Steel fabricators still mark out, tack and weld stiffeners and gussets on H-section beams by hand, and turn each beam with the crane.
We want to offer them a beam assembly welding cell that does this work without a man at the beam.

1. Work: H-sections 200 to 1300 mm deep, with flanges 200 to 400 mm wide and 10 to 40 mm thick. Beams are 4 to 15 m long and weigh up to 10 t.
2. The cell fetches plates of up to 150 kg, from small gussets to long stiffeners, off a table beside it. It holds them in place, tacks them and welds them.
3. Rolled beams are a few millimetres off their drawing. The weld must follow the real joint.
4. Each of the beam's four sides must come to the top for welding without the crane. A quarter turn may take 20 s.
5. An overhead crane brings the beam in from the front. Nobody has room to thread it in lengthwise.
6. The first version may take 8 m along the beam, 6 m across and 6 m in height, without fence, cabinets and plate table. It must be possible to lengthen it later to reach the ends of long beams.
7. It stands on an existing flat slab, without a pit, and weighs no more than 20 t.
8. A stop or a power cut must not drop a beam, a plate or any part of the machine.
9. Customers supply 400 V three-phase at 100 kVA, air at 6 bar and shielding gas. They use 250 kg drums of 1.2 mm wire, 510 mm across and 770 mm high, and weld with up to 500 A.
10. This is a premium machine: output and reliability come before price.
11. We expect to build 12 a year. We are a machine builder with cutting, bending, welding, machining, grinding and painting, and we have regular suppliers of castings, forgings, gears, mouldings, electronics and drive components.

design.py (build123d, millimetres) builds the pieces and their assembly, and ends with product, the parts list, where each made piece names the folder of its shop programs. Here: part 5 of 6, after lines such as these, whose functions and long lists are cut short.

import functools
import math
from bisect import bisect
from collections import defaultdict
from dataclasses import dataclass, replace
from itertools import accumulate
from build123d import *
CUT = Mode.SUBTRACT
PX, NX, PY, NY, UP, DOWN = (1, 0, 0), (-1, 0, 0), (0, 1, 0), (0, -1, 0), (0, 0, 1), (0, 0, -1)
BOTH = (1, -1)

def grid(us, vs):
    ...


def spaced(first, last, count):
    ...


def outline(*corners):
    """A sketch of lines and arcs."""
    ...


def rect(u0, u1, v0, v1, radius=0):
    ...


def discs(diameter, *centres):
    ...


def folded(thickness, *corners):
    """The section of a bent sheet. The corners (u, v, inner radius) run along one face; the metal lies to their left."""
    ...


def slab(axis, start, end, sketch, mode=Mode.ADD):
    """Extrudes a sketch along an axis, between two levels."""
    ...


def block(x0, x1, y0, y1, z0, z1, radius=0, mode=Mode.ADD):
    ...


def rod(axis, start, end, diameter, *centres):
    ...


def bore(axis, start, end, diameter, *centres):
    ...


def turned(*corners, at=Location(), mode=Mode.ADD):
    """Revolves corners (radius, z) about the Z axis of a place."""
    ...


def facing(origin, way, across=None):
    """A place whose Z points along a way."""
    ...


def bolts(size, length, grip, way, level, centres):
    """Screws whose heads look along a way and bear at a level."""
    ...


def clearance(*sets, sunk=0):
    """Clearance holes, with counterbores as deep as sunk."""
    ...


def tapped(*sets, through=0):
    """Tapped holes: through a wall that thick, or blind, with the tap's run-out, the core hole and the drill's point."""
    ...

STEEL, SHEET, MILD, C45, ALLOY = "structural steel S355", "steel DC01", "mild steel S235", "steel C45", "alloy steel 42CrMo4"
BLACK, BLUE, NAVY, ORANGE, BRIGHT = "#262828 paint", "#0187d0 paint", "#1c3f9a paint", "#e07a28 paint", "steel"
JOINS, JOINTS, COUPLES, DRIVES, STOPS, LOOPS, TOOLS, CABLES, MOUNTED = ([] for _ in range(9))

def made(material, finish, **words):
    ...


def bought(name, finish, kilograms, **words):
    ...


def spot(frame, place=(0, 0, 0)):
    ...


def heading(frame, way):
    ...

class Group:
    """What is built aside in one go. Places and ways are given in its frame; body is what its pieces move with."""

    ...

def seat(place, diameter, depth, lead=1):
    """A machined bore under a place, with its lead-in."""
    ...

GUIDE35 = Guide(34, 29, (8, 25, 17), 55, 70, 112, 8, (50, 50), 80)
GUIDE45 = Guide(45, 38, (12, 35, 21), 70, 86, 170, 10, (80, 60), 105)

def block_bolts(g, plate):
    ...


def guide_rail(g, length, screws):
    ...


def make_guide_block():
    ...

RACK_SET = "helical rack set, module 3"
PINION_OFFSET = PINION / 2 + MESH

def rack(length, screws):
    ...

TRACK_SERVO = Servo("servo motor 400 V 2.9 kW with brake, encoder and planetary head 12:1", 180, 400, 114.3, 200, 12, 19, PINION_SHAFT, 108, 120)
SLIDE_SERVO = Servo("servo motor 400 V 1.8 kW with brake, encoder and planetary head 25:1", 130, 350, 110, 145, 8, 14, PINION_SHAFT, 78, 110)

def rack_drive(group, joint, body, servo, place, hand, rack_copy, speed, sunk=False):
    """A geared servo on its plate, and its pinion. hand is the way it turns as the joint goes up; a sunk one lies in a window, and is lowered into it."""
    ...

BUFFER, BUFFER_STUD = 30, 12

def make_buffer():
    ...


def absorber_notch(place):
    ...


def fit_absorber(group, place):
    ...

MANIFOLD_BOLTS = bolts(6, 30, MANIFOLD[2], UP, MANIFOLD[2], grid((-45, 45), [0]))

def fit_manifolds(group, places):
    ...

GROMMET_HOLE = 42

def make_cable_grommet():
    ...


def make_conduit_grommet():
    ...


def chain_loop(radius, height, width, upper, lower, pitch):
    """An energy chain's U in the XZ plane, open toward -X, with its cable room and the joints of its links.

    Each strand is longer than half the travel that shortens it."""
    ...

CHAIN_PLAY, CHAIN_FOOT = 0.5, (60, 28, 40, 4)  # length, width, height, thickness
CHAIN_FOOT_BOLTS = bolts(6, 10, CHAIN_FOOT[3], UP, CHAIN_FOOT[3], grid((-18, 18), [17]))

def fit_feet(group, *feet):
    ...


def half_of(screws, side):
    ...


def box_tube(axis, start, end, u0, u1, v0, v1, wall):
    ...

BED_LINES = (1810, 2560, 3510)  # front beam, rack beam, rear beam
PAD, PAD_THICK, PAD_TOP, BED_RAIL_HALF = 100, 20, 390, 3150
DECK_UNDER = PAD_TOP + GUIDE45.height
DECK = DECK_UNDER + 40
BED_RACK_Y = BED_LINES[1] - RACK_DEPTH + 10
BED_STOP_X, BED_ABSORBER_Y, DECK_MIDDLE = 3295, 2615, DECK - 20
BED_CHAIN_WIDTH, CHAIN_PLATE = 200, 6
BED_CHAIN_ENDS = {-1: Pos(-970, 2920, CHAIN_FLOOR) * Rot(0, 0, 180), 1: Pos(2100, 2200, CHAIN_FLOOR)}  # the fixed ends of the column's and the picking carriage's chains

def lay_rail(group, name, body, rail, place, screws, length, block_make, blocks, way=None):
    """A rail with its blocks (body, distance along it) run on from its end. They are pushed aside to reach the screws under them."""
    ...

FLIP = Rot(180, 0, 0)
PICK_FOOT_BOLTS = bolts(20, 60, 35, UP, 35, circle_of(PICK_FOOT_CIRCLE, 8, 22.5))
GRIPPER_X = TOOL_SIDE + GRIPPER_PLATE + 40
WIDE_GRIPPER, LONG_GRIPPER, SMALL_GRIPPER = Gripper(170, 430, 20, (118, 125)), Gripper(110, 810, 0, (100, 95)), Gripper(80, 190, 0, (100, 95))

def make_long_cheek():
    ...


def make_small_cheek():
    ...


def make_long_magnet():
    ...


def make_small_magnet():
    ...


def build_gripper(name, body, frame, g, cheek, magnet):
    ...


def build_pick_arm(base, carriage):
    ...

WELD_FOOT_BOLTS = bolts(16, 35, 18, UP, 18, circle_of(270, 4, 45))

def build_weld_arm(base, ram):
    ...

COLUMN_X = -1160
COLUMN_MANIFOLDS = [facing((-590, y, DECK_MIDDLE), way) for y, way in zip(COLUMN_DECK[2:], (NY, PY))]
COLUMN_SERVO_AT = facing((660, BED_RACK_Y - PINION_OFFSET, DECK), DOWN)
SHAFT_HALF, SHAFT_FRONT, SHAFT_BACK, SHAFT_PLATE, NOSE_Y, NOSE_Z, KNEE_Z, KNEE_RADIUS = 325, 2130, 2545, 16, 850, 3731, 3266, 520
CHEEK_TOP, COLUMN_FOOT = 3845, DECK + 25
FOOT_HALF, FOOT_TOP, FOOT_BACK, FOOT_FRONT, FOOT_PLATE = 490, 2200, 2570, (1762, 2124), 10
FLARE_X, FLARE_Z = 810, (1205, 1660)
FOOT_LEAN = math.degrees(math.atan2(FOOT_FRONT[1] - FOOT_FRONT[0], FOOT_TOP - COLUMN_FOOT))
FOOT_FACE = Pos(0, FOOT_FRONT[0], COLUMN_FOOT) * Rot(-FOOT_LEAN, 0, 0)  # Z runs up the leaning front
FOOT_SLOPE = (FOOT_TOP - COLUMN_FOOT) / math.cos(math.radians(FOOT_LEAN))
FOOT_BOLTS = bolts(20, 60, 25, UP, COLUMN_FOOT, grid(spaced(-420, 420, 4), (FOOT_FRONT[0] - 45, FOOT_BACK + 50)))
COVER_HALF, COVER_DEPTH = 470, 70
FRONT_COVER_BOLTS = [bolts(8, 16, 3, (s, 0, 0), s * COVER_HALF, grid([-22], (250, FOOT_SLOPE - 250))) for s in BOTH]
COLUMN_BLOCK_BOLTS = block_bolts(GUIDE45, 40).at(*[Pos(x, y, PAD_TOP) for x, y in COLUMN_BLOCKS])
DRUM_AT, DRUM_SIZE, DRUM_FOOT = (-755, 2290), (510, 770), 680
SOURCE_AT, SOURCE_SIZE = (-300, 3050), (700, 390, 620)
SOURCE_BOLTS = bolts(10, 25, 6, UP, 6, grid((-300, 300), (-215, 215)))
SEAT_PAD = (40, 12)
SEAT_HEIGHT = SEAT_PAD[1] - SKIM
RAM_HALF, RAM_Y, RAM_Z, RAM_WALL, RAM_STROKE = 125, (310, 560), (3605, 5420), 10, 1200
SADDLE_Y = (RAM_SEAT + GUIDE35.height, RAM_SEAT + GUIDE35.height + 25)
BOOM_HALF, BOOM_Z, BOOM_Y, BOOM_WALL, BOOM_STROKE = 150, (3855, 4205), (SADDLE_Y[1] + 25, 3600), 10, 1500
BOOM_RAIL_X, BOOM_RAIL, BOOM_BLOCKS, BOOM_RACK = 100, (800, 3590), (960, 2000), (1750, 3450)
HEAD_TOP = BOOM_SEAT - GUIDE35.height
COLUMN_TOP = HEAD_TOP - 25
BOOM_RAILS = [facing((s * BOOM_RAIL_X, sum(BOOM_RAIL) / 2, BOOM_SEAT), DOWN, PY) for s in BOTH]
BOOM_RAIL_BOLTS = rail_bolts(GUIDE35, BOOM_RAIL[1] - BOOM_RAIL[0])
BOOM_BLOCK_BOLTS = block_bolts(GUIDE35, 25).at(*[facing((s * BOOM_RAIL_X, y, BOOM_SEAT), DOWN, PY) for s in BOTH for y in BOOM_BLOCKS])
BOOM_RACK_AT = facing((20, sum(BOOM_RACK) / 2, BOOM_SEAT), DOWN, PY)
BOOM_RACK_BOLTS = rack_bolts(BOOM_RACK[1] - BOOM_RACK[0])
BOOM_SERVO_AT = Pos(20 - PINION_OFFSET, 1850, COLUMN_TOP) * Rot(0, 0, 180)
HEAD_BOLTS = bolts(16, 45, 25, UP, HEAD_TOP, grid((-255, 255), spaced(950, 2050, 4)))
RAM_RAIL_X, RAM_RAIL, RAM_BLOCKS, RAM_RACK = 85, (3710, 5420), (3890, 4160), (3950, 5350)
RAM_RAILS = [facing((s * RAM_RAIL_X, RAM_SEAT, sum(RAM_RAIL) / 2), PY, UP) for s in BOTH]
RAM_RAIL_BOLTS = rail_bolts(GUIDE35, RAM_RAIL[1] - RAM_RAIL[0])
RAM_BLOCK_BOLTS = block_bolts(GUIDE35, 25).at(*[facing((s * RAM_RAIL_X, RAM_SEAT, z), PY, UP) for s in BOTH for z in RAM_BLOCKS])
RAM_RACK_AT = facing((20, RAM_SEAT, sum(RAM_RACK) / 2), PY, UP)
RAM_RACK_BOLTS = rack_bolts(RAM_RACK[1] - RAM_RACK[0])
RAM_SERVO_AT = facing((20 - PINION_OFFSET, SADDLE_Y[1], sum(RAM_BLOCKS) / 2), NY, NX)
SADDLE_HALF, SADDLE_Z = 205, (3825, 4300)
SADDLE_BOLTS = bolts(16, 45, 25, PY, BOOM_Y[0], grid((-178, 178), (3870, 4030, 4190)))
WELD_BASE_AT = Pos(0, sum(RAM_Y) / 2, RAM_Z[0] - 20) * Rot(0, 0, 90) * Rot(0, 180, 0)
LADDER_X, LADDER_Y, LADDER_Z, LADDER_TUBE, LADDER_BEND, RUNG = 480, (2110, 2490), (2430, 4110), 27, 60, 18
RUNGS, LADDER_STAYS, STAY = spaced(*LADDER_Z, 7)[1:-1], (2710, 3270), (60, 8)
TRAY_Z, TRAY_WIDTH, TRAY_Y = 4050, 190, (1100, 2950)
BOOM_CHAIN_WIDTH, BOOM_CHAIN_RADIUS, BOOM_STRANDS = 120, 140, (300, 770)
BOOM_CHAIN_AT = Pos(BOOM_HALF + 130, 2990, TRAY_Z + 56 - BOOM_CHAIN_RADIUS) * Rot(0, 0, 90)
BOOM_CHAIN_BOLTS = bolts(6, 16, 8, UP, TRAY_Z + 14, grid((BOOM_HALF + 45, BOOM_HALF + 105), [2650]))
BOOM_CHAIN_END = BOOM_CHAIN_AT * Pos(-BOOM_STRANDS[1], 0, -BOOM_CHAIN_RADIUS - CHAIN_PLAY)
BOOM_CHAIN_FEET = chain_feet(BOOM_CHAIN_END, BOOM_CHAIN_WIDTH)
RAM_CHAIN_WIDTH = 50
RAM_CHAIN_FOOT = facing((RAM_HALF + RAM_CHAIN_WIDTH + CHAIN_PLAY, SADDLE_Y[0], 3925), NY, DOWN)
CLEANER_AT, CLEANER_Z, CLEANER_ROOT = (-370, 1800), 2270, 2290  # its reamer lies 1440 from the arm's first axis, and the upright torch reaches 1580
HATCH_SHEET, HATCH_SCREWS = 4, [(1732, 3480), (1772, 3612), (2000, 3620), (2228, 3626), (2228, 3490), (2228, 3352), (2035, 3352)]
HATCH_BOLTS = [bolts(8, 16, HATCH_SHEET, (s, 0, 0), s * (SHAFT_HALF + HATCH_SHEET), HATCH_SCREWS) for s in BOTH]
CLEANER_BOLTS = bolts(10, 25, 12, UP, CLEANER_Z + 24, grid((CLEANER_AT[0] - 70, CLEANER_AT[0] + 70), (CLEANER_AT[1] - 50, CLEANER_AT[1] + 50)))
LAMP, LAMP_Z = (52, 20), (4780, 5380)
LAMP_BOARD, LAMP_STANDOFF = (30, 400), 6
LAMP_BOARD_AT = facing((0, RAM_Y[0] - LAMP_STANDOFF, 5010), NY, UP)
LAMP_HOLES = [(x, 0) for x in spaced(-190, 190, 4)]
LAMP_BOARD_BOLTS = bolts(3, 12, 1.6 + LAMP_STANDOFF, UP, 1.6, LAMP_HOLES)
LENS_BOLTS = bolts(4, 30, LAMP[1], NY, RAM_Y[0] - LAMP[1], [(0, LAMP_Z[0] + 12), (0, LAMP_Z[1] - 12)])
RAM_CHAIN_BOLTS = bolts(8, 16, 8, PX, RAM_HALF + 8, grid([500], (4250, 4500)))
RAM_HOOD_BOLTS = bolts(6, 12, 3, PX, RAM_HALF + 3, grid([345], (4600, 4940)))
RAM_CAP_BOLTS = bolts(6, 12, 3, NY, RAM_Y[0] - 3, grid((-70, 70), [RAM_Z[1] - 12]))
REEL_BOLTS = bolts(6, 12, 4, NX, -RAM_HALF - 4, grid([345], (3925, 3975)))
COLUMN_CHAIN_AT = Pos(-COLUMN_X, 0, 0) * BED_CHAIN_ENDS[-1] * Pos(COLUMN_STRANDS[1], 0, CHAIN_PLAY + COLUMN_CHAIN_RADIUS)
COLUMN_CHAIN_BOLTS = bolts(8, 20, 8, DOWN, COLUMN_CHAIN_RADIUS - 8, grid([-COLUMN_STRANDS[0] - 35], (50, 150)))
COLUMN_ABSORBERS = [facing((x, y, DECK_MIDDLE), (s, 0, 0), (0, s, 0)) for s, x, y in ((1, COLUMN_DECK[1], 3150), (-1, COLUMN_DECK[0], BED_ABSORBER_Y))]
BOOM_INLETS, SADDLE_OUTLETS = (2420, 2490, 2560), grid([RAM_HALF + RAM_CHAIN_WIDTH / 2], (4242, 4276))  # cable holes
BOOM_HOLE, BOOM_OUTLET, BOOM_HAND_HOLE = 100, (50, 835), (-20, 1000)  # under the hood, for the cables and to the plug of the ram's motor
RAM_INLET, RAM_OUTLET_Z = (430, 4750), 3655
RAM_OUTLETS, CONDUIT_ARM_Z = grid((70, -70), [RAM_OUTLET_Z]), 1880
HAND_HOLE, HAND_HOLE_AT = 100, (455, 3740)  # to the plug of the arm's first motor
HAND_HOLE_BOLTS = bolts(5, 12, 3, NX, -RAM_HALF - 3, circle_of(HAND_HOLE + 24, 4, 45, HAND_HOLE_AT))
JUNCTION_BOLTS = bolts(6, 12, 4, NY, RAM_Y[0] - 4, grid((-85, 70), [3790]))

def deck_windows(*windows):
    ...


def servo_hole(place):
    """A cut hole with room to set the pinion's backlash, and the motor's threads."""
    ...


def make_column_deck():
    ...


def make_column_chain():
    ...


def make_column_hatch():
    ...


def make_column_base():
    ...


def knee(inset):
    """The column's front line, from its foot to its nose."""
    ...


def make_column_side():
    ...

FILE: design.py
INNER_HALF, SKIN, SKIN_INSET = SHAFT_HALF - SHAFT_PLATE, 12, 8


@made(STEEL, BLACK)
def make_column_skin():
    with BuildPart() as part:
        foot, bend, nose = knee(SKIN_INSET)
        run = Vector(*nose) - Vector(*bend[:2])
        slab("X", -INNER_HALF, INNER_HALF, folded(SKIN, tuple(Vector(*nose) - run.normalized() * 45)[:2], bend, foot))
    return part.part


@made(STEEL, BLACK)
def make_column_back():
    with BuildPart() as part:
        slab("Y", SHAFT_BACK - SKIN_INSET - SKIN, SHAFT_BACK - SKIN_INSET, rect(-INNER_HALF, INNER_HALF, COLUMN_FOOT, COLUMN_TOP - 25))
        slab("Y", SHAFT_BACK - 30, SHAFT_BACK, rect(-110, 110, 3450, 3650, 50), CUT)
    return part.part


DIAPHRAGMS = (1100, 1650, 2190, 2600, 2880)


@made(STEEL, BLACK)
def make_diaphragm():
    with BuildPart() as part:
        block(-INNER_HALF, INNER_HALF, SHAFT_FRONT + SKIN_INSET + SKIN + 1, SHAFT_BACK - SKIN_INSET - SKIN - 1, 0, SKIN, 20)
        block(-180, 180, 2240, 2440, 0, SKIN, 80, CUT)
    return part.part


@made(STEEL, BLACK)
def make_column_top():
    with BuildPart() as part:
        block(-INNER_HALF, INNER_HALF, NOSE_Y + SKIN, SHAFT_BACK, COLUMN_TOP - 25, COLUMN_TOP)
        block(-150, 150, BOOM_BLOCKS[0] - 50, BOOM_BLOCKS[0] + 50, COLUMN_TOP - 25, COLUMN_TOP, 15, CUT)
        block(-150, 150, 1750, BOOM_BLOCKS[1] + 50, COLUMN_TOP - 25, COLUMN_TOP, 15, CUT)
        block(140, 295, 2115, 2205, COLUMN_TOP - 25, COLUMN_TOP, 20, CUT)
        tapped(HEAD_BOLTS, through=25)
    return part.part


@made(STEEL, BLACK)
def make_chain_shelf():
    """Carries the lower strand of the boom's chain"""
    with BuildPart() as part:
        start = BOOM_CHAIN_END.position
        block(start.X - BOOM_CHAIN_WIDTH - 32, INNER_HALF, start.Y - 10, BOOM_CHAIN_AT.position.Y + 20, start.Z - 8, start.Z)
        tapped(CHAIN_FOOT_BOLTS.at(*BOOM_CHAIN_FEET), through=8)
    return part.part


@made(STEEL, BLACK)
def make_column_nose():
    with BuildPart() as part:
        slab("Y", NOSE_Y, NOSE_Y + SKIN, rect(-INNER_HALF, INNER_HALF, NOSE_Z + 4, HEAD_TOP + 20))
    return part.part


def foot_front_at(z):
    return FOOT_FRONT[0] + (z - COLUMN_FOOT) * math.tan(math.radians(FOOT_LEAN))


@made(STEEL, BLACK)
def make_foot_side():
    with BuildPart() as part:
        slab("X", -FOOT_PLATE / 2, FOOT_PLATE / 2, outline((FOOT_FRONT[0], COLUMN_FOOT), (FOOT_BACK, COLUMN_FOOT), (FOOT_BACK, FOOT_TOP), (FOOT_FRONT[1], FOOT_TOP)))
    return part.part


def flare_outline(low, stretch, left):
    """The foot seen from the front, with the housing of the travel drive on its right."""
    up = lambda z: (z - low) * stretch
    return outline((left, up(COLUMN_FOOT)), (FLARE_X, up(COLUMN_FOOT)), (FLARE_X, up(FLARE_Z[0])), (FOOT_HALF, up(FLARE_Z[1])), (FOOT_HALF, up(FOOT_TOP)), (left, up(FOOT_TOP)))


@made(STEEL, BLACK)
def make_foot_front():
    with BuildPart() as part:
        slab("Y", -FOOT_PLATE, 0, flare_outline(COLUMN_FOOT, FOOT_SLOPE / (FOOT_TOP - COLUMN_FOOT), -FOOT_HALF))
    return part.part


@made(STEEL, BLACK)
def make_foot_back():
    with BuildPart() as part:
        slab("Y", FOOT_BACK, FOOT_BACK + FOOT_PLATE, flare_outline(0, 1, -FOOT_HALF))
        slab("Y", FOOT_BACK, FOOT_BACK + FOOT_PLATE, rect(FOOT_HALF + 40, FLARE_X + 40, DECK - 50, 1000, 30), CUT)
    return part.part


@made(SHEET, BLACK)
def make_foot_flare():
    with BuildPart() as part:
        lean = (FLARE_X - FOOT_HALF) / (FLARE_Z[1] - FLARE_Z[0])
        slab("Y", FOOT_FRONT[0], FOOT_BACK, folded(2, (FLARE_X, COLUMN_FOOT), (FLARE_X, FLARE_Z[0], 8), (FOOT_HALF + 2, FLARE_Z[1] - 2 / lean)))
        slab("X", 0, FLARE_X, outline((FOOT_FRONT[0], COLUMN_FOOT), (foot_front_at(FLARE_Z[0] - 12), FLARE_Z[0] - 12), (foot_front_at(FLARE_Z[0] + 12), FLARE_Z[0] - 12), (foot_front_at(FLARE_Z[0] + 12), FLARE_Z[0] + 12),
                                       (FOOT_FRONT[1], FOOT_TOP), (FOOT_FRONT[0], FOOT_TOP)), CUT)
        slab("X", FLARE_X - 10, FLARE_X, rect(2300, FOOT_BACK + 50, DECK - 50, 1000, 30), CUT)
    return part.part


@made(STEEL, BLACK)
def make_foot_lid():
    with BuildPart() as part:
        block(0, FOOT_HALF - SHAFT_HALF, FOOT_FRONT[1] + 2, FOOT_BACK, FOOT_TOP, FOOT_TOP + FOOT_PLATE)
    return part.part


@made(STEEL, BLACK)
def make_cover_strip():
    with BuildPart() as part:
        block(-10, 10, -FOOT_PLATE - 25, -FOOT_PLATE, 200, FOOT_SLOPE - 200)
        bore("X", -10, 10, 8, *grid([-22], (250, FOOT_SLOPE - 250)))
    return part.part


@made(SHEET, BLUE)
def make_front_cover():
    with BuildPart() as part:
        slab("Z", 30, FOOT_SLOPE - 15, folded(3, (-COVER_HALF, -FOOT_PLATE - 1), (-COVER_HALF, -COVER_DEPTH, 24), (COVER_HALF, -COVER_DEPTH, 24), (COVER_HALF, -FOOT_PLATE - 1)))
        clearance(*FRONT_COVER_BOLTS)
    return part.part


@made(STEEL, ORANGE)
def make_ladder_hoop():
    with BuildPart() as part:
        with BuildLine(Plane.YZ) as path:
            FilletPolyline((-HOOP_HALF, 0), (-HOOP_HALF, HOOP_LEG), (HOOP_HALF, HOOP_LEG), (HOOP_HALF, 0), radius=LADDER_BEND)
        sweep(discs(LADDER_TUBE, (0, -HOOP_HALF)), path.wire())
        sweep(discs(LADDER_TUBE - 6, (0, -HOOP_HALF)), path.wire(), mode=CUT)
    return part.part


HOOP_HALF, HOOP_LEG = (LADDER_Y[1] - LADDER_Y[0]) / 2, (LADDER_Z[1] - LADDER_Z[0]) / 2


@made(STEEL, "#e8d8c8 paint")
def make_rung():
    with BuildPart() as part:
        rod("Y", LADDER_TUBE / 2 - HOOP_HALF, HOOP_HALF - LADDER_TUBE / 2, RUNG)
    return part.part


@made(STEEL, ORANGE)
def make_ladder_stay():
    """Its web lies on the column, and a leg holds each stile."""
    with BuildPart() as part:
        tip, half = LADDER_X + LADDER_TUBE / 2, HOOP_HALF + LADDER_TUBE / 2 + STAY[1]
        slab("Z", -STAY[0] / 2, STAY[0] / 2, folded(STAY[1], (tip, half), (SHAFT_HALF, half, 12), (SHAFT_HALF, -half, 12), (tip, -half)))
    return part.part


@made(STEEL, BLACK)
def make_ladder_step():
    with BuildPart() as part:
        box_tube("Y", SHAFT_BACK - SKIN_INSET, 2725, 180, 300, 2380, 2500, 5)
    return part.part


@made(STEEL, BLACK)
def make_cleaner_shelf():
    with BuildPart() as part:
        x, y = CLEANER_AT
        slab("Z", CLEANER_Z, CLEANER_Z + 12, outline((x - 95, y - 68), (x + 95, y - 68), (x + 95, y + 80), (-SHAFT_HALF, y + 160), (-SHAFT_HALF, CLEANER_ROOT), (-SHAFT_HALF - 70, CLEANER_ROOT), (x - 95, y + 80)))
        tapped(CLEANER_BOLTS, through=12)
    return part.part


@made(STEEL, BLACK)
def make_cleaner_rib():
    with BuildPart() as part:
        slab("X", -SHAFT_HALF - 10, -SHAFT_HALF, rect(CLEANER_AT[1] + 85, CLEANER_ROOT, CLEANER_Z + 12, CLEANER_Z + 125))
    return part.part


@bought("torch cleaning station 24 V with reamer, sprayer and wire cutter", BLACK, 16)
def make_torch_cleaner():
    with BuildPart() as part:
        x, y = CLEANER_AT
        z = CLEANER_Z + 12
        block(x - 88, x + 88, y - 66, y + 66, z, z + 12, 6)
        block(x - 55, x + 55, y - 60, y + 60, z + 12, z + 300, 8)
        block(x - 185, x - 50, y - 35, y + 35, z + 120, z + 205, 6)
        slab("Y", y - 38, y + 38, outline((x - 130, z + 270), (x + 90, z + 270), (x + 150, z + 340), (x + 150, z + 440), (x + 110, z + 440), (x + 110, z + 540), (x - 125, z + 540), (x - 125, z + 450), (x - 175, z + 450), (x - 170, z + 360)))
        rod("Z", z + 290, z + 545, 70, (x, y - 40))
        clearance(CLEANER_BOLTS)
    return part.part


@made(STEEL, BLACK)
def make_drum_tray():
    with BuildPart() as part:
        x, y = DRUM_AT
        slab("X", x - 300, -FOOT_HALF - 20, folded(6, (y + 280, DECK), (y + 280, DRUM_FOOT, 9), (y - 280, DRUM_FOOT, 9), (y - 280, DECK)))
        slab("Y", y - 300, y + 300, rect(x - 250, x + 200, DECK - 50, DECK + 80, 20), CUT)
    return part.part


@made(STEEL, BLACK)
def make_drum_lug():
    """Four of these keep the drum from sliding when the column brakes"""
    with BuildPart() as part:
        r = DRUM_SIZE[0] / 2 + 3
        slab("Y", -5, 5, outline((r, 0), (r + 35, 0), (r + 35, 12), (r + 14, 35), (r + 7, 35), (r, 22)))
    return part.part


@bought("drum of 1.2 welding wire, 250 kg", "#f3ef81 paint", 262)
def make_wire_drum():
    with BuildPart() as part:
        r, h = DRUM_SIZE[0] / 2 - 5, DRUM_SIZE[1]
        turned((0, 0), (r + 5, 0), (r + 5, 18), (r, 18), (r, h * 0.61), (r + 8, h * 0.61), (r + 8, h * 0.63), (r, h * 0.63), (r, h), (0, h))
        with Locations((0, 0, h * 0.62)), PolarLocations(r + 12, 6, 30):
            Box(20, 45, 24)  # the band's latches
    return part.part


@bought("pay-off cone for a wire drum, with conduit fitting", "#a9a9a9 plastic", 3)
def make_drum_cone():
    with BuildPart() as part:
        r, h = DRUM_SIZE[0] / 2 - 5, DRUM_SIZE[1]
        turned((r, h - 12), (r + 5, h - 12), (r + 5, h + 4), (75, h + 270), (22, h + 270), (22, h + 310), (6, h + 310), (6, h + 266), (73, h + 266), (r - 6, h + 4), (r - 6, h), (r, h))
    return part.part


@made(STEEL, BLACK)
def make_conduit_arm():
    with BuildPart() as part:
        x, y = DRUM_AT
        slab("X", x - 90, -FOOT_HALF, folded(4, (y + 70, 1770), (y + 70, CONDUIT_ARM_Z, 6), (y - 70, CONDUIT_ARM_Z, 6), (y - 70, 1770)))
        bore("Z", CONDUIT_ARM_Z - 4, CONDUIT_ARM_Z, 30, DRUM_AT)
    return part.part


CONDUIT_X, CONDUIT_EYES, CONDUIT_EYE_Z = -SHAFT_HALF - 45, (2510, 2210), 3700


@made(STEEL, BLACK)
def make_conduit_eye():
    """The wire conduit's slack for boom and ram hangs between two of these"""
    with BuildPart() as part:
        reach = -SHAFT_HALF - CONDUIT_X
        slab("Z", -4, 0, outline((reach, -30), (reach, 30), (-30, 30, 20), (-30, -30, 20)))
        bore("Z", -4, 0, 30)
    return part.part


@bought("welding power source 400 V, 500 A", "#2c3038 paint", 62)
def make_welding_source():
    with BuildPart() as part:
        w, d, h = SOURCE_SIZE
        block(-w / 2 + 20, w / 2 - 20, -d / 2 - 40, d / 2 + 40, 0, 6)
        slab("X", -w / 2, w / 2, rect(-d / 2, d / 2, 6, h, 20))
        for z in spaced(90, 330, 7):
            block(w / 2 - 4, w / 2, -130, 130, z, z + 16, mode=CUT)
        clearance(SOURCE_BOLTS)
    return part.part


# End stops of boom and ram: a post with two buffers, between two dogs on the tube's left wall
POST_THICK, DOG_THICK, POST_BUFFER = 30, 20, (40, 50)  # the buffers' distance from the wall and from the post's foot
BOOM_STOP_AT = facing((-BOOM_HALF, 1915, HEAD_TOP), NY, NX)
RAM_STOP_AT = facing((-RAM_HALF, SADDLE_Y[0], 4115), DOWN, NX)


@made(STEEL, BLACK)
def make_stop_post():
    with BuildPart() as part:
        slab("Z", -POST_THICK / 2, POST_THICK / 2, rect(POST_BUFFER[0] - 30, POST_BUFFER[0] + 30, 0, -POST_BUFFER[1] - 30))
        bore("Z", -POST_THICK / 2, POST_THICK / 2, 12, (POST_BUFFER[0], -POST_BUFFER[1]))
    return part.part


@made(STEEL, BLUE)
def make_stop_dog():
    with BuildPart() as part:
        slab("Z", -DOG_THICK / 2, DOG_THICK / 2, outline((0, -25), (2 * POST_BUFFER[0] - 10, -25), (2 * POST_BUFFER[0] - 10, -80), (0, -170)))
    return part.part


def stop_dogs(group, place, stroke, tube):
    gap = POST_THICK / 2 + BUFFER + DOG_THICK / 2
    return group.put(make_stop_dog, place * Pos(0, 0, gap), place * Pos(0, 0, -gap - stroke), way=NX, weld=tube)


def stop_post(group, joint, place, stroke, plate, dogs):
    group.put(make_stop_post, place, way=heading(place, NY), weld=plate)
    for s, at, dog in zip(BOTH, (0, stroke), dogs):
        buffer = group.put(make_buffer, place * facing((POST_BUFFER[0], -POST_BUFFER[1], s * POST_THICK / 2), (0, 0, s)), way=heading(place, (0, 0, s)), travel=20)
        STOPS.append({"joint": joint, "at": at, "between": [dog, buffer]})


@made(STEEL, BLACK)
def make_head_plate():
    with BuildPart() as part:
        block(-290, 290, NOSE_Y + 30, 2110, COLUMN_TOP, HEAD_TOP, 15)
        seat(BOOM_SERVO_AT * Rot(180, 0, 0), SLIDE_SERVO.pilot, 25)
        tapped(SLIDE_SERVO.bolts().at(BOOM_SERVO_AT), through=25)
        clearance(BOOM_BLOCK_BOLTS, HEAD_BOLTS)
    return part.part


@made(STEEL, BLUE)
def make_boom():
    with BuildPart() as part:
        box_tube("Y", *BOOM_Y, -BOOM_HALF, BOOM_HALF, *BOOM_Z, BOOM_WALL)
        bore("X", BOOM_HALF - BOOM_WALL, BOOM_HALF, 40, *grid(BOOM_INLETS, [TRAY_Z + 45]))
        bore("Z", BOOM_Z[1] - BOOM_WALL, BOOM_Z[1], BOOM_HOLE, BOOM_OUTLET, BOOM_HAND_HOLE)
    return part.part


def seat_pad(ends, screws):
    half, middle = (ends[1] - ends[0]) / 2, screws.places[0].position.Y
    block(-half, half, middle - SEAT_PAD[0] / 2, middle + SEAT_PAD[0] / 2, -SEAT_HEIGHT, 0)
    tapped(screws, through=SEAT_HEIGHT)


@made(STEEL, BLUE)
def make_boom_rail_pad():
    with BuildPart() as part:
        seat_pad(BOOM_RAIL, BOOM_RAIL_BOLTS)
    return part.part


@made(STEEL, BLUE)
def make_boom_rack_pad():
    with BuildPart() as part:
        seat_pad(BOOM_RACK, BOOM_RACK_BOLTS)
    return part.part


@made(STEEL, BLUE)
def make_ram_rail_pad():
    with BuildPart() as part:
        seat_pad(RAM_RAIL, RAM_RAIL_BOLTS)
    return part.part


@made(STEEL, BLUE)
def make_ram_rack_pad():
    with BuildPart() as part:
        seat_pad(RAM_RACK, RAM_RACK_BOLTS)
    return part.part


TAIL = 200


@made(SHEET, BLUE)
def make_tail_cheek():
    with BuildPart() as part:
        start, end, top = BOOM_Y[1], BOOM_Y[1] + TAIL, BOOM_Z[1] - 3
        slab("X", -1.5, 1.5, outline((start, BOOM_Z[0]), (start + 20, BOOM_Z[0]), (end, BOOM_Z[0] + 190), (end, top), (start, top)))
    return part.part


@made(SHEET, BLUE)
def make_tail_roof():
    with BuildPart() as part:
        block(-BOOM_HALF, BOOM_HALF, BOOM_Y[1], BOOM_Y[1] + TAIL, BOOM_Z[1] - 3, BOOM_Z[1])
    return part.part


@made(STEEL, BLACK)
def make_boom_nose():
    with BuildPart() as part:
        slab("Y", SADDLE_Y[1], BOOM_Y[0], rect(-SADDLE_HALF, SADDLE_HALF, SADDLE_Z[0], BOOM_Z[1] + 25, 10))
        slab("Y", SADDLE_Y[1], BOOM_Y[0], rect(-128, 128, BOOM_Z[0] - 2, BOOM_Z[1] - 8, 8), CUT)
        clearance(SADDLE_BOLTS)
        tapped(*NOSE_HOOD_BOLTS)
    return part.part


@made(STEEL, BLACK)
def make_saddle():
    with BuildPart() as part:
        slab("Y", *SADDLE_Y, rect(-SADDLE_HALF, SADDLE_HALF, *SADDLE_Z, 10))
        seat(RAM_SERVO_AT * Rot(180, 0, 0), SLIDE_SERVO.pilot, 25)
        tapped(SLIDE_SERVO.bolts().at(RAM_SERVO_AT), SADDLE_BOLTS, CHAIN_FOOT_BOLTS.at(RAM_CHAIN_FOOT), through=25)
        clearance(RAM_BLOCK_BOLTS)
        slab("Y", *SADDLE_Y, rect(RAM_HALF + 5, RAM_HALF + RAM_CHAIN_WIDTH - 5, SADDLE_OUTLETS[0][1] - 14, SADDLE_Z[1] + 20, 12), CUT)
    return part.part


HOOD_TOP, HOOD_END = 4315, 1100
NOSE_HOOD_BOLTS = [bolts(6, 16, 3, (s, 0, 0), s * (SADDLE_HALF + 3), grid([sum(SADDLE_Y) / 2 + 25], (3950, 4215))) for s in BOTH]
NOSE_COVER, NOSE_COVER_SHEET = [(640, 4070), (930, 4070), (930, 4230), (640, 4155)], 2
NOSE_COVER_BOLTS = [bolts(5, 8, NOSE_COVER_SHEET, (s, 0, 0), s * (SADDLE_HALF + 3 + NOSE_COVER_SHEET), [(700, 4110), (895, 4095), (895, 4160)]) for s in BOTH]


def nose_line(radius):
    return [(HOOD_END, BOOM_Z[1] + 5), (975, HOOD_TOP, radius), (SADDLE_Y[0] + 2, HOOD_TOP)]


@made(SHEET, BLACK)
def make_nose_cheek():
    with BuildPart() as part:
        low = BOOM_Z[0] + 10
        slab("X", -1.5, 1.5, outline((SADDLE_Y[0] + 2, low), (768, low), (835, 3950), (835, TRAY_Z + 15), (HOOD_END, TRAY_Z + 15), *nose_line(7)))
        slab("X", -1.5, 1.5, rect(725, 870, 4090, 4160, 20), CUT)
        clearance(NOSE_HOOD_BOLTS[0].at(Pos(-SADDLE_HALF - 1.5, 0, 0)))
        tapped(NOSE_COVER_BOLTS[0].at(Pos(-SADDLE_HALF - 1.5, 0, 0)), through=3)
    return part.part


@made(SHEET, BLACK)
def make_nose_cover():
    with BuildPart() as part:
        slab("X", SADDLE_HALF + 3, SADDLE_HALF + 3 + NOSE_COVER_SHEET, outline(*[(*corner, 12) for corner in NOSE_COVER]))
        clearance(NOSE_COVER_BOLTS[0])
    return part.part


@made(SHEET, BLACK)
def make_nose_roof():
    with BuildPart() as part:
        slab("X", -SADDLE_HALF, SADDLE_HALF, folded(3, *nose_line(4)))
    return part.part


@made(STEEL, BLACK)
def make_cable_tray():
    with BuildPart() as part:
        block(BOOM_HALF, BOOM_HALF + TRAY_WIDTH, *TRAY_Y, TRAY_Z, TRAY_Z + 6)
        for y in spaced(TRAY_Y[0] + 25, 2320, 5):
            block(BOOM_HALF + 18, BOOM_HALF + TRAY_WIDTH - 25, y, y + 270, TRAY_Z, TRAY_Z + 6, 6, CUT)
        tapped(BOOM_CHAIN_BOLTS, through=6)
    return part.part


@made(STEEL, BLACK)
def make_tray_gusset():
    with BuildPart() as part:
        slab("Y", -3, 3, outline((0, 0), (TRAY_WIDTH - 40, 0), (TRAY_WIDTH - 40, -10), (10, -70), (0, -70)))
    return part.part


@bought("energy chain 50 x 120, radius 120, with its moving-end bracket", "#3a3c3e plastic", 5.5)
def make_boom_chain():
    with BuildPart() as part:
        chain_loop(BOOM_CHAIN_RADIUS, 50, BOOM_CHAIN_WIDTH, *BOOM_STRANDS, 60)
        block(-365, -300, 10, 110, 90, 98)
        clearance(BOOM_CHAIN_BOLTS.at(BOOM_CHAIN_AT.inverse()))
    return part.part


@bought("linear guide rail, size 35 x 2790", BRIGHT, 17.5)
def make_boom_rail():
    with BuildPart() as part:
        guide_rail(GUIDE35, BOOM_RAIL[1] - BOOM_RAIL[0], BOOM_RAIL_BOLTS)
    return part.part


@bought(RACK_SET, "blackened steel", 9.5)
def make_boom_rack():
    with BuildPart() as part:
        rack(BOOM_RACK[1] - BOOM_RACK[0], BOOM_RACK_BOLTS)
    return part.part


@made(STEEL, BLUE)
def make_ram():
    with BuildPart() as part:
        box_tube("Z", *RAM_Z, -RAM_HALF, RAM_HALF, *RAM_Y, RAM_WALL)
        tapped(HAND_HOLE_BOLTS, LAMP_BOARD_BOLTS.at(LAMP_BOARD_AT), LENS_BOLTS, RAM_CHAIN_BOLTS, RAM_HOOD_BOLTS, RAM_CAP_BOLTS, JUNCTION_BOLTS, REEL_BOLTS, through=RAM_WALL)
        bore("Y", RAM_Y[0], RAM_Y[0] + RAM_WALL, 15, (0, 5260))
        bore("Y", RAM_Y[1] - RAM_WALL, RAM_Y[1], GROMMET_HOLE, *RAM_OUTLETS)
        bore("Y", RAM_Y[0], RAM_Y[0] + RAM_WALL, 25, RAM_OUTLETS[0], (66, 3718), (-80, 3730))
        bore("X", RAM_HALF - RAM_WALL, RAM_HALF, HAND_HOLE, RAM_INLET)
        bore("X", -RAM_HALF, RAM_WALL - RAM_HALF, HAND_HOLE, HAND_HOLE_AT)
    return part.part


@made(SHEET, BLUE)
def make_hand_hole_cover():
    with BuildPart() as part:
        rod("X", -RAM_HALF - 3, -RAM_HALF, HAND_HOLE + 42, HAND_HOLE_AT)
        clearance(HAND_HOLE_BOLTS)
    return part.part


@made(STEEL, BLUE)
def make_arm_adapter():
    with BuildPart() as part:
        y = sum(RAM_Y) / 2
        block(-RAM_HALF - 12, RAM_HALF + 12, RAM_Y[0] - 12, RAM_Y[1] + 12, RAM_Z[0] - 20, RAM_Z[0], 25)
        bore("Z", RAM_Z[0] - 20, RAM_Z[0], 200, (0, y))
        tapped(WELD_FOOT_BOLTS.at(WELD_BASE_AT), through=20)
    return part.part


@made(SHEET, BLACK)
def make_ram_cap():
    with BuildPart() as part:
        slab("X", 15 - RAM_HALF, RAM_HALF - 2, folded(3, (RAM_Y[1], RAM_Z[1] + 30), (RAM_Y[0] - 3, RAM_Z[1] + 30, 4), (RAM_Y[0] - 3, RAM_Z[1] - 26)))
        clearance(RAM_CAP_BOLTS)
    return part.part


@made(SHEET, BLUE)
def make_ram_hood():
    with BuildPart() as part:
        x = RAM_HALF
        slab("Z", 4550, 4990, folded(3, (x + 3, 325), (x + 3, 365, 4), (x + RAM_CHAIN_WIDTH + 4, 365, 4), (x + RAM_CHAIN_WIDTH + 4, 545)))
        clearance(RAM_HOOD_BOLTS)
    return part.part


@bought("energy chain 50 x 50, radius 90, in its guide channel", "#3a3c3e plastic", 7)
def make_ram_chain():
    with BuildPart() as part:
        x = RAM_HALF
        slab("X", x, x + RAM_CHAIN_WIDTH, outline((372, 4545), (372, 3745, 110), (622, 3745, 110), (622, 3955), (555, 3955), (555, 4545)))
        slab("X", x + 8, x + RAM_CHAIN_WIDTH - 5, outline((380, 4546), (380, 3753, 102), (617, 3753, 102), (617, 3956), (547, 3956), (547, 4546)), CUT)
        clearance(RAM_CHAIN_BOLTS, sunk=50)
    return part.part


@bought("junction box with harness sockets, IP65", BLACK, 2)
def make_junction_box():
    with BuildPart() as part:
        y = RAM_Y[0]
        block(-100, 85, y - 4, y, 3640, 3802)
        slab("X", -100, 85, outline((y - 2, 3640), (y - 90, 3640, 8), (y - 90, 3715, 8), (y - 2, 3775)))
        clearance(JUNCTION_BOLTS)
    return part.part


@bought("spring reel 5 kg for the torch hose, with its hook and bracket", BLACK, 1.4)
def make_hose_reel():
    with BuildPart() as part:
        x, y = -RAM_HALF, 345
        block(x - 4, x, y - 15, y + 15, 3912, 3988)
        rod("X", x - 125, x - 2, 10, (y, 3950))
        rod("Z", 3860, 3958, 8, (x - 115, y))
        rod("Y", y - 25, y + 25, 100, (x - 88, 3835))
        rod("Z", 3700, 3835, 6, (x - 130, y))
        rod("Z", 3692, 3702, 70, (x - 130, y))
        clearance(REEL_BOLTS)
    return part.part


@made("FR4", "green")
def make_lamp_board():
    with BuildPart() as part:
        block(-LAMP_BOARD[1] / 2, LAMP_BOARD[1] / 2, -LAMP_BOARD[0] / 2, LAMP_BOARD[0] / 2, 0, 1.6)
        bore("Z", 0, 1.6, 3.2, *LAMP_HOLES)
    return part.part


@bought("nylon spacer 3.2 x 6 x 6", "white plastic", 0.001)
def make_spacer():
    with BuildPart() as part:
        rod("Z", -LAMP_STANDOFF, 0, 6)
        bore("Z", -LAMP_STANDOFF, 0, 3.2)
    return part.part


@made("acrylic", "#ff9a30 plastic")
def make_lamp_lens():
    with BuildPart() as part:
        slab("Y", RAM_Y[0] - LAMP[1], RAM_Y[0], rect(-LAMP[0] / 2, LAMP[0] / 2, *LAMP_Z, 20))
        slab("Y", RAM_Y[0] - LAMP[1] + 3, RAM_Y[0], rect(-20, 20, LAMP_Z[0] + 22, LAMP_Z[1] - 22, 7), CUT)
        clearance(LENS_BOLTS)
    return part.part


@bought("linear guide rail, size 35 x 1710", BRIGHT, 10.8)
def make_ram_rail():
    with BuildPart() as part:
        guide_rail(GUIDE35, RAM_RAIL[1] - RAM_RAIL[0], RAM_RAIL_BOLTS)
    return part.part


@bought(RACK_SET, "blackened steel", 7.8)
def make_ram_rack():
    with BuildPart() as part:
        rack(RAM_RACK[1] - RAM_RACK[0], RAM_RACK_BOLTS)
    return part.part


def build_ram(frame):
    ram = Group("ram", "ram", frame)
    tube = ram.put(make_ram)
    ram.put(make_arm_adapter, way=DOWN, weld=tube)
    ram.put(make_ram_rail_pad, *RAM_RAILS, way=PY, weld=tube)
    ram.put(make_ram_rack_pad, RAM_RACK_AT, way=PY, weld=tube)
    dogs = stop_dogs(ram, RAM_STOP_AT, RAM_STROKE, tube)
    for k, place in enumerate(RAM_RAILS):
        lay_rail(ram, f"ram guide {k + 1}", "ram", make_ram_rail, place, RAM_RAIL_BOLTS, RAM_RAIL[1] - RAM_RAIL[0], make_guide_block, [("boom", z - sum(RAM_RAIL) / 2) for z in RAM_BLOCKS])
    rack_copy = ram.put(make_ram_rack, RAM_RACK_AT, way=[(0, 3, 0), (0, 0, 1600)])
    ram.screw(RAM_RACK_BOLTS.at(RAM_RACK_AT))
    ram.put(make_cable_grommet, *[facing((x, RAM_Y[1], z), PY) for x, z in RAM_OUTLETS], way=PY, travel=40)
    ram.put(make_spacer, *[LAMP_BOARD_AT * Pos(*c) for c in LAMP_HOLES], way=NY)
    ram.put(make_lamp_board, LAMP_BOARD_AT, way=NY)
    ram.screw(LAMP_BOARD_BOLTS.at(LAMP_BOARD_AT))
    for make, way, screws in ((make_lamp_lens, NY, LENS_BOLTS), (make_ram_cap, NY, RAM_CAP_BOLTS), (make_junction_box, NY, JUNCTION_BOLTS), (make_ram_chain, PX, RAM_CHAIN_BOLTS), (make_ram_hood, PX, RAM_HOOD_BOLTS), (make_hand_hole_cover, NX, HAND_HOLE_BOLTS), (make_hose_reel, NX, REEL_BOLTS)):
        ram.put(make, way=way)
        ram.screw(screws)
    saddle = Group("saddle", "boom", frame)
    stop_post(saddle, "ram", RAM_STOP_AT, RAM_STROKE, saddle.put(make_saddle), dogs)
    fit_feet(saddle, RAM_CHAIN_FOOT)
    rack_drive(saddle, "ram", "boom", SLIDE_SERVO, RAM_SERVO_AT, 1, rack_copy, 300)
    ram.mount(saddle, PY, 150)
    ram.screw(RAM_BLOCK_BOLTS, body="boom")
    ram.joint("ram", "slide", "boom", "ram", (0, RAM_Y[1], sum(RAM_BLOCKS) / 2), DOWN, (0, RAM_STROKE))
    return ram

def build_boom(frame):
    boom = Group("boom", "boom", frame)
    tube = boom.put(make_boom)
    boom.put(make_boom_nose, way=NY, weld=tube)
    cheeks = boom.put(make_tail_cheek, *[Pos(s * (BOOM_HALF - 1.5), 0, 0) for s in BOTH], way=PY, weld=tube)
    boom.put(make_tail_roof, way=PY, weld=[tube, *cheeks])
    boom.put(make_tray_gusset, *[Pos(BOOM_HALF, y, TRAY_Z) for y in (TRAY_Y[0] + 10, 2700)], way=DOWN, weld=[tube, boom.put(make_cable_tray, way=PX, weld=tube)])
    boom.put(make_boom_rail_pad, *BOOM_RAILS, way=DOWN, weld=tube)
    boom.put(make_boom_rack_pad, BOOM_RACK_AT, way=DOWN, weld=tube)
    dogs = stop_dogs(boom, BOOM_STOP_AT, BOOM_STROKE, tube)
    rack_copy = boom.put(make_boom_rack, BOOM_RACK_AT, way=DOWN)
    boom.screw(BOOM_RACK_BOLTS.at(BOOM_RACK_AT))
    for k, place in enumerate(BOOM_RAILS):
        lay_rail(boom, f"boom guide {k + 1}", "boom", make_boom_rail, place, BOOM_RAIL_BOLTS, BOOM_RAIL[1] - BOOM_RAIL[0], make_guide_block, [("column", y - sum(BOOM_RAIL) / 2) for y in BOOM_BLOCKS])
    head = Group("column head", "column", frame)
    stop_post(head, "boom", BOOM_STOP_AT, BOOM_STROKE, head.put(make_head_plate), dogs)
    rack_drive(head, "boom", "column", SLIDE_SERVO, BOOM_SERVO_AT, -1, rack_copy, 500)
    boom.mount(head, DOWN, 150)
    boom.screw(BOOM_BLOCK_BOLTS, body="column")
    boom.put(make_boom_chain, BOOM_CHAIN_AT, way=PX)
    boom.screw(BOOM_CHAIN_BOLTS)
    boom.joint("boom", "slide", "column", "boom", (0, BOOM_BLOCKS[0], BOOM_Z[0]), NY, (0, BOOM_STROKE))
    return boom


def build_column(frame):
    column = Group("column weldment", "column", frame)
    base = column.put(make_column_base)
    side = lambda s: Pos(s * (SHAFT_HALF - SHAFT_PLATE / 2), 0, 0)
    left = column.put(make_column_side, side(-1), weld=base)
    column.put(make_diaphragm, *[Pos(0, 0, z) for z in DIAPHRAGMS], way=PX, travel=700, weld=left)
    inner = [column.put(make, way=PX, travel=700, weld=left) for make in (make_column_skin, make_column_back, make_column_top, make_column_nose)]
    right = column.put(make_column_side, side(1), way=PX, weld=[base, *inner[:3]])
    walls = column.put(make_foot_side, *[Pos(s * (FOOT_HALF - FOOT_PLATE / 2), 0, 0) for s in BOTH], travel=4000, weld=base)
    column.put(make_foot_lid, Pos(SHAFT_HALF, 0, 0), way=PX, weld=[right, walls[0]])
    column.put(make_foot_lid, Pos(-FOOT_HALF, 0, 0), way=NX, weld=[left, walls[1]])
    front = column.put(make_foot_front, FOOT_FACE, way=NY, weld=walls)
    column.put(make_foot_back, way=PY, weld=walls)
    column.put(make_foot_flare, way=PX, weld=front)
    column.put(make_cover_strip, *[FOOT_FACE * Pos(s * (COVER_HALF - 13), 0, 0) for s in BOTH], way=NY, weld=front)
    column.put(make_cleaner_rib, weld=[column.put(make_cleaner_shelf, way=NX, weld=left), left])
    column.put(make_chain_shelf, weld=right)
    column.put(make_ladder_step, way=PY, weld=inner[1])
    column.put(make_conduit_arm, way=NX, weld=walls[1])
    column.put(make_conduit_eye, *[Pos(CONDUIT_X, y, CONDUIT_EYE_Z) for y in CONDUIT_EYES], way=NX, weld=left)
    ladder = Group("ladder", "column", frame * Pos(LADDER_X, sum(LADDER_Y) / 2, 0))
    middle = Pos(0, 0, sum(LADDER_Z) / 2)
    hoops = [ladder.put(make_ladder_hoop, middle)]
    hoops.append(ladder.put(make_ladder_hoop, middle * Rot(180, 0, 0), way=DOWN, weld=hoops[0]))
    for z in RUNGS:
        ladder.put(make_rung, Pos(0, 0, z), way=PX, weld=hoops[z < sum(LADDER_Z) / 2 - 1])
    stays = [ladder.put(make_ladder_stay, Pos(-LADDER_X, 0, z), way=NX, weld=hoops[z < sum(LADDER_Z) / 2 - 1]) for z in LADDER_STAYS]
    column.mount(ladder, PX, 300)
    JOINS.extend([stay, right, "weld"] for stay in stays)
    fit_feet(column, *BOOM_CHAIN_FEET)
    return column


def install_column(cell, rack_copy):
    site = Group("column", "column", Pos(COLUMN_X, 0, 0))
    site.steps = cell.steps
    deck = Group("column carriage", "column", site.frame)
    plate = deck.put(make_column_deck)
    deck.put(make_drum_lug, *[Pos(*DRUM_AT, DRUM_FOOT) * Rot(0, 0, a) for a in spaced(45, 315, 4)], weld=deck.put(make_drum_tray, weld=plate))
    fit_manifolds(deck, COLUMN_MANIFOLDS)
    absorbers = [fit_absorber(deck, place) for place in COLUMN_ABSORBERS]
    rack_drive(deck, "column", "column", TRACK_SERVO, COLUMN_SERVO_AT, 1, rack_copy, 500)
    deck.put(make_column_chain, COLUMN_CHAIN_AT, way=DOWN)
    deck.screw(COLUMN_CHAIN_BOLTS.at(COLUMN_CHAIN_AT))
    site.mount(deck, UP, 400)
    site.screw(COLUMN_BLOCK_BOLTS)
    site.mount(build_column(site.frame), UP, 1000)
    site.screw(FOOT_BOLTS)
    site.put(make_front_cover, FOOT_FACE, way=heading(FOOT_FACE, NY))
    site.screw(*[screws.at(FOOT_FACE) for screws in FRONT_COVER_BOLTS])
    site.put(make_conduit_grommet, Pos(*DRUM_AT, CONDUIT_ARM_Z), *[Pos(CONDUIT_X, y, CONDUIT_EYE_Z) for y in CONDUIT_EYES], travel=40)
    site.put(make_torch_cleaner, way=[(0, 0, 5), (-400, 0, 0)])
    site.screw(CLEANER_BOLTS)
    site.put(make_welding_source, Pos(*SOURCE_AT, DECK), travel=800)
    site.screw(SOURCE_BOLTS.at(Pos(*SOURCE_AT, DECK)))
    drum = Group("wire supply", "column", site.frame * Pos(*DRUM_AT, DRUM_FOOT))
    barrel_copy = drum.put(make_wire_drum)
    drum.put(make_drum_cone, rests=barrel_copy)
    site.mount(drum, [(0, 0, 40), (-700, 0, 0)])
    JOINS.append([barrel_copy, "Drum tray-1", "rests"])
    site.mount(build_boom(site.frame), UP, 600)
    site.screw(half_of(HEAD_BOLTS, -1))
    site.screw(half_of(HEAD_BOLTS, 1), out=160, then=(300, 0, 0))
    for s, screws in zip(BOTH, HATCH_BOLTS):
        site.put(make_column_hatch, Pos((s - 1) * (SHAFT_HALF + HATCH_SHEET / 2), 0, 0), way=(s, 0, 0), travel=30)
        site.screw(screws)
    site.mount(build_ram(site.frame), NY, 600)
    site.screw(SADDLE_BOLTS, body="boom", fan=150)
    hood = Group("nose hood", "boom", site.frame)
    roof = hood.put(make_nose_roof)
    for s in BOTH:
        hood.put(make_nose_cheek, Pos(s * (SADDLE_HALF + 1.5), 0, 0), way=(s, 0, 0), weld=roof)
    for s, screws in zip(BOTH, NOSE_COVER_BOLTS):
        hood.put(make_nose_cover, Pos((s - 1) * (SADDLE_HALF + 3 + NOSE_COVER_SHEET / 2), 0, 0), way=(s, 0, 0), travel=30)
        hood.screw(screws)
    site.mount(hood, UP, 600)
    site.screw(*NOSE_HOOD_BOLTS, body="boom")
    arm = build_weld_arm(site.frame * WELD_BASE_AT, "ram")
    site.mount(arm[0], DOWN, 300)
    site.screw(WELD_FOOT_BOLTS.at(WELD_BASE_AT), body="ram", fan=200)
    return site, arm, absorbers


# ---------------------------------------------------------------- picking carriage; x = 0 is the arm's first axis

PICK_X, PICK_Y, PICK_Z, PICK_HEADING = 1790, 2560, 760, 186
PICK_DECK = (-1460, 1170, 1700, 3620)
PICK_BLOCKS = grid((-700, 400), (BED_LINES[0], BED_LINES[2]))
PICK_BLOCK_BOLTS = block_bolts(GUIDE45, 40).at(*[Pos(x, y, PAD_TOP) for x, y in PICK_BLOCKS])
PICK_MANIFOLDS = [facing((840, y, DECK_MIDDLE), way) for y, way in zip(PICK_DECK[2:], (NY, PY))]
PICK_SERVO_AT = facing((-1140, BED_RACK_Y - PINION_OFFSET, DECK), DOWN)
PICK_BASE_AT = Pos(0, PICK_Y, PICK_Z) * Rot(0, 0, PICK_HEADING)
PEDESTAL, PEDESTAL_TOP, MOTOR_WELL = (508, 12), (650, 30), 480
# Two ribs from rail to rail, and two between them beside the pedestal, take the arm's 17 kN m to the four blocks
RIB, RIB_TOP, RIB_Y = 25, PICK_Z - PEDESTAL_TOP[1], (BED_LINES[0] - 60, BED_LINES[2] + 60)
RIB_X = sorted({x for x, _ in PICK_BLOCKS})
PICK_ABSORBER = facing((PICK_DECK[1], BED_ABSORBER_Y, DECK_MIDDLE), PX, PY)
HOOD, HOOD_Y, HOOD_Z, HOOD_RADIUS, HOOD_STARTS = 620, (1860, 2830), 1000, 170, (-1440, 520)
HOOD_BOLTS = bolts(8, 16, 3, UP, DECK + 3, grid((60, HOOD - 60), (HOOD_Y[0] - 22, HOOD_Y[1] + 22)))
TRACK_CHAIN_RADIUS, TRACK_STRANDS = 352, (170, 1000)
TRACK_CHAIN_AT = Pos(-PICK_X, 0, 0) * BED_CHAIN_ENDS[1] * Pos(TRACK_STRANDS[1], 0, CHAIN_PLAY + TRACK_CHAIN_RADIUS)
TRACK_CHAIN_Y = TRACK_CHAIN_AT.position.Y + BED_CHAIN_WIDTH / 2
TRACK_CHAIN_BOLTS = bolts(8, 20, 10, PX, HOOD_STARTS[1] + HOOD + 6, grid((TRACK_CHAIN_Y - 60, TRACK_CHAIN_Y + 60), [850]))


@made(STEEL, BLACK)
def make_pick_deck():
    with BuildPart() as part:
        block(*PICK_DECK, DECK_UNDER, DECK, 30)
        deck_windows((-1340, -800, 2920, 3380), (-600, 300, 2950, 3380), (590, 950, 1950, 2760), (-600, 300, 1920, 2170), (-1370, -910, 1950, 2330), (500, 780, 2980, 3380), (910, 1300, 2950, 3700))
        bore("Z", DECK_UNDER, DECK, MOTOR_WELL, (0, PICK_Y))
        absorber_notch(PICK_ABSORBER)
        servo_hole(PICK_SERVO_AT)
        clearance(PICK_BLOCK_BOLTS)
        tapped(HOOD_BOLTS.at(*[Pos(x, 0, 0) for x in HOOD_STARTS]), MANIFOLD_BOLTS.at(*PICK_MANIFOLDS))
    return part.part


STAND_X, STAND_Y, STAND_TOP, PARKED_Z = (RIB_X[1] + RIB / 2, 1010), (2885, 2910), 985, 880
PARKED = [Pos(x, STAND_Y[1] + GRIPPER_X + LONG_GRIPPER.corner[0], PARKED_Z) * Rot(0, 0, -90) * FLIP for x in (710, 930)]
ARM_BOX_AT = Pos(HOOD_STARTS[1] + 80, 2130, HOOD_Z)
ARM_BOX_BOLTS = bolts(6, 16, 7, UP, 4, grid((-50, 50), (-62, 62)))


@made(STEEL, BLACK)
def make_gripper_stand():
    """It has places for two grippers, which stand on its ledge and cling to it by their own magnets"""
    with BuildPart() as part:
        slab("Y", *STAND_Y, outline((STAND_X[0], DECK), (STAND_X[1], DECK), (STAND_X[1], STAND_TOP, 20), (STAND_X[0], STAND_TOP, 20)))
        slab("Y", *STAND_Y, rect(STAND_X[0] + 80, STAND_X[1] - 80, DECK + 70, 720, 40), CUT)
    return part.part


@made(STEEL, BLACK)
def make_gripper_ledge():
    with BuildPart() as part:
        top = PARKED_Z - LONG_GRIPPER.corner[1]
        block(*STAND_X, STAND_Y[1], STAND_Y[1] + 60, top - 20, top)
    return part.part


@bought("harness box of the picking arm with the tool changer's air valve, IP65", BLUE, 2.5)
def make_arm_box():
    with BuildPart() as part:
        block(-65, 65, -72, 72, 0, 4, 6)
        block(-70, 70, -50, 50, 2, 78, 10)
        rod("X", 60, 125, 32, (0, 24))
        clearance(ARM_BOX_BOLTS)
    return part.part


@made(STEEL, BLACK)
def make_pedestal():
    with BuildPart() as part:
        rod("Z", DECK, RIB_TOP, PEDESTAL[0])
        bore("Z", DECK, RIB_TOP, PEDESTAL[0] - 2 * PEDESTAL[1])
    return part.part


@made(STEEL, BLACK)
def make_pedestal_top():
    with BuildPart() as part:
        rod("Z", -PEDESTAL_TOP[1], 0, PEDESTAL_TOP[0])
        bore("Z", -PEDESTAL_TOP[1], 0, MOTOR_WELL)
        tapped(PICK_FOOT_BOLTS, through=PEDESTAL_TOP[1])
    return part.part


@made(STEEL, BLACK)
def make_cross_rib():
    with BuildPart() as part:
        front, rear = RIB_Y
        slab("X", -RIB / 2, RIB / 2, outline((front, DECK), (rear, DECK), (rear, DECK + 30), (rear - 550, RIB_TOP), (front + 450, RIB_TOP), (front, DECK + 30)))
    return part.part


@made(STEEL, BLACK)
def make_long_rib():
    with BuildPart() as part:
        slab("Y", -RIB / 2, RIB / 2, rect(RIB_X[0] + RIB / 2, RIB_X[1] - RIB / 2, DECK, RIB_TOP))
    return part.part


def hood_line(radius):
    return [(HOOD_Y[1], HOOD_Z, 30 + radius), (HOOD_Y[0], HOOD_Z, HOOD_RADIUS + radius)]


def hood_shell():
    slab("X", 4, HOOD - 4, folded(3, (HOOD_Y[1] + 42, DECK + 3), (HOOD_Y[1], DECK + 3, 4), *hood_line(0), (HOOD_Y[0], DECK + 3, 4), (HOOD_Y[0] - 42, DECK + 3)))
    clearance(HOOD_BOLTS)


@made(SHEET, BLACK)
def make_hood():
    with BuildPart() as part:
        hood_shell()
    return part.part


ARM_BOX_SEAT, ARM_BOX_HOLE = Pos(-HOOD_STARTS[1], 0, 0) * ARM_BOX_AT, 40


@made(SHEET, BLACK)
def make_box_hood():
    with BuildPart() as part:
        hood_shell()
        clearance(ARM_BOX_BOLTS.at(ARM_BOX_SEAT))
        bore("Z", HOOD_Z - 3, HOOD_Z, ARM_BOX_HOLE, spot(ARM_BOX_SEAT)[:2])
    return part.part


@made(STEEL, BLACK)
def make_box_doubler():
    with BuildPart() as part:
        block(-65, 65, -77, 77, -13, -3, 6)
        bore("Z", -13, -3, ARM_BOX_HOLE)
        tapped(ARM_BOX_BOLTS, through=10)
    return part.part


def hood_end():
    slab("X", -2, 2, outline((HOOD_Y[1], DECK + 1), *hood_line(3), (HOOD_Y[0], DECK + 1)))


@made(SHEET, BLACK)
def make_hood_end():
    with BuildPart() as part:
        hood_end()
    return part.part


@made(SHEET, BLACK)
def make_hood_chain_end():
    with BuildPart() as part:
        hood_end()
        slab("X", -2, 2, rect(TRACK_CHAIN_Y - 85, TRACK_CHAIN_Y + 85, 900, 960, 10), CUT)
        clearance(TRACK_CHAIN_BOLTS.at(Pos(2 - HOOD - HOOD_STARTS[1], 0, 0)))
    return part.part


@made(STEEL, BLACK)
def make_chain_doubler():
    with BuildPart() as part:
        slab("X", HOOD - 14, HOOD - 4, rect(TRACK_CHAIN_Y - 85, TRACK_CHAIN_Y + 85, 825, 875, 6))
        tapped(TRACK_CHAIN_BOLTS.at(Pos(-HOOD_STARTS[1], 0, 0)), through=10)
    return part.part


@bought("energy chain 80 x 200, radius 315, with its moving-end bracket", "#4a4c4e plastic", 16)
def make_track_chain():
    with BuildPart() as part:
        chain_loop(TRACK_CHAIN_RADIUS, 80, BED_CHAIN_WIDTH, *TRACK_STRANDS, 90)
        block(-TRACK_STRANDS[0], 6 - TRACK_STRANDS[0], 10, BED_CHAIN_WIDTH - 10, 212, 275)
        clearance(TRACK_CHAIN_BOLTS.at(TRACK_CHAIN_AT.inverse()))
    return part.part


def install_picker(cell, rack_copy):
    site = Group("picker", "pick carriage", Pos(PICK_X, 0, 0))
    site.steps = cell.steps
    deck = Group("pick carriage", site.body, site.frame)
    plate = deck.put(make_pick_deck)
    tube = deck.put(make_pedestal, Pos(0, PICK_Y, 0), weld=plate)
    ribs = deck.put(make_cross_rib, *[Pos(x, 0, 0) for x in RIB_X], weld=plate)
    sides = deck.put(make_long_rib, *[Pos(0, PICK_Y + s * (PEDESTAL[0] + RIB) / 2, 0) for s in BOTH], weld=[plate, tube, *ribs])
    deck.put(make_pedestal_top, PICK_BASE_AT, weld=[tube, *sides])
    stand = deck.put(make_gripper_stand, weld=[plate, ribs[1]])
    deck.put(make_gripper_ledge, way=PY, weld=stand)
    fit_manifolds(deck, PICK_MANIFOLDS)
    absorber = fit_absorber(deck, PICK_ABSORBER)
    rack_drive(deck, "pick track", site.body, TRACK_SERVO, PICK_SERVO_AT, 1, rack_copy, 1000)
    site.mount(deck, UP, 400)
    site.screw(PICK_BLOCK_BOLTS)
    for k, x in enumerate(HOOD_STARTS):
        hood = Group(f"hood {k + 1}", site.body, site.frame * Pos(x, 0, 0))
        shell = hood.put(make_box_hood if k else make_hood)
        hood.put(make_hood_end, Pos(2, 0, 0), way=NX, weld=shell)
        end = hood.put(make_hood_chain_end if k else make_hood_end, Pos(HOOD - 2, 0, 0), way=PX, weld=shell)
        if k:
            hood.put(make_box_doubler, ARM_BOX_SEAT, way=DOWN, travel=600, weld=shell)
            hood.put(make_chain_doubler, way=[(-20, 0, 0), (0, 0, -500)], weld=end)
        site.mount(hood, UP, 600)
        site.screw(HOOD_BOLTS.at(Pos(x, 0, 0)))
    site.put(make_arm_box, ARM_BOX_AT)
    site.screw(ARM_BOX_BOLTS.at(ARM_BOX_AT))
    for k, (place, kit) in enumerate(zip(PARKED, ((LONG_GRIPPER, make_long_cheek, make_long_magnet), (SMALL_GRIPPER, make_small_cheek, make_small_magnet)))):
        tool, magnet = build_gripper(f"gripper {k + 2}", site.body, site.frame * place, *kit)
        site.mount(tool, PY, 200)
        JOINS.append([magnet, stand, "magnet"])
    site.put(make_track_chain, TRACK_CHAIN_AT, way=PX, travel=1200)
    site.screw(TRACK_CHAIN_BOLTS)
    arm = build_pick_arm(site.frame * PICK_BASE_AT, site.body)
    site.mount(arm[0], UP, 400)
    site.screw(PICK_FOOT_BOLTS.at(PICK_BASE_AT), fan=150)
    return site, arm, plate, absorber


# ---------------------------------------------------------------- cables
# Each motor has one hybrid cable for power, earth, brake and encoder
# From the welding source to the feeder, the 95 mm2 cable, the gas hose and the control cable run in one sleeve; so do the tool changer's air and signal lines along the picking arm

MOTOR_CABLE, SMALL_CABLE, THIN_CABLE, HARNESS, WELDING_CABLE, JAW_CABLE, HOSE_PACKAGE, CONDUIT, HOSE, GREASE_LINE = 12, 9, 6, 20, 20, 16, 32, 11, 10, 4
GAS, AIR = "#3050a0 rubber", "#5090d0 plastic"


def cable(diameter, *legs, finish="black rubber"):
    """A cable through corners (body, point), each rounded with up to five diameters."""
    corners, through = [corner for leg in legs for corner in leg], []
    for k, (body, here) in enumerate(corners):
        runs = [(corners[n][1] - here, n - k) for n in (k - 1, k + 1) if 0 <= n < len(corners)]
        reach = min(5 * diameter, *(0.48 * run.length for run, _ in runs)) * (len(runs) - 1)
        for run, sense in runs:
            through.append([body, [round(v, 2) for v in here + run.normalized() * reach], [round(v, 4) for v in run.normalized() * sense]])
    CABLES.append({"d": diameter, "finish": finish, "through": through})
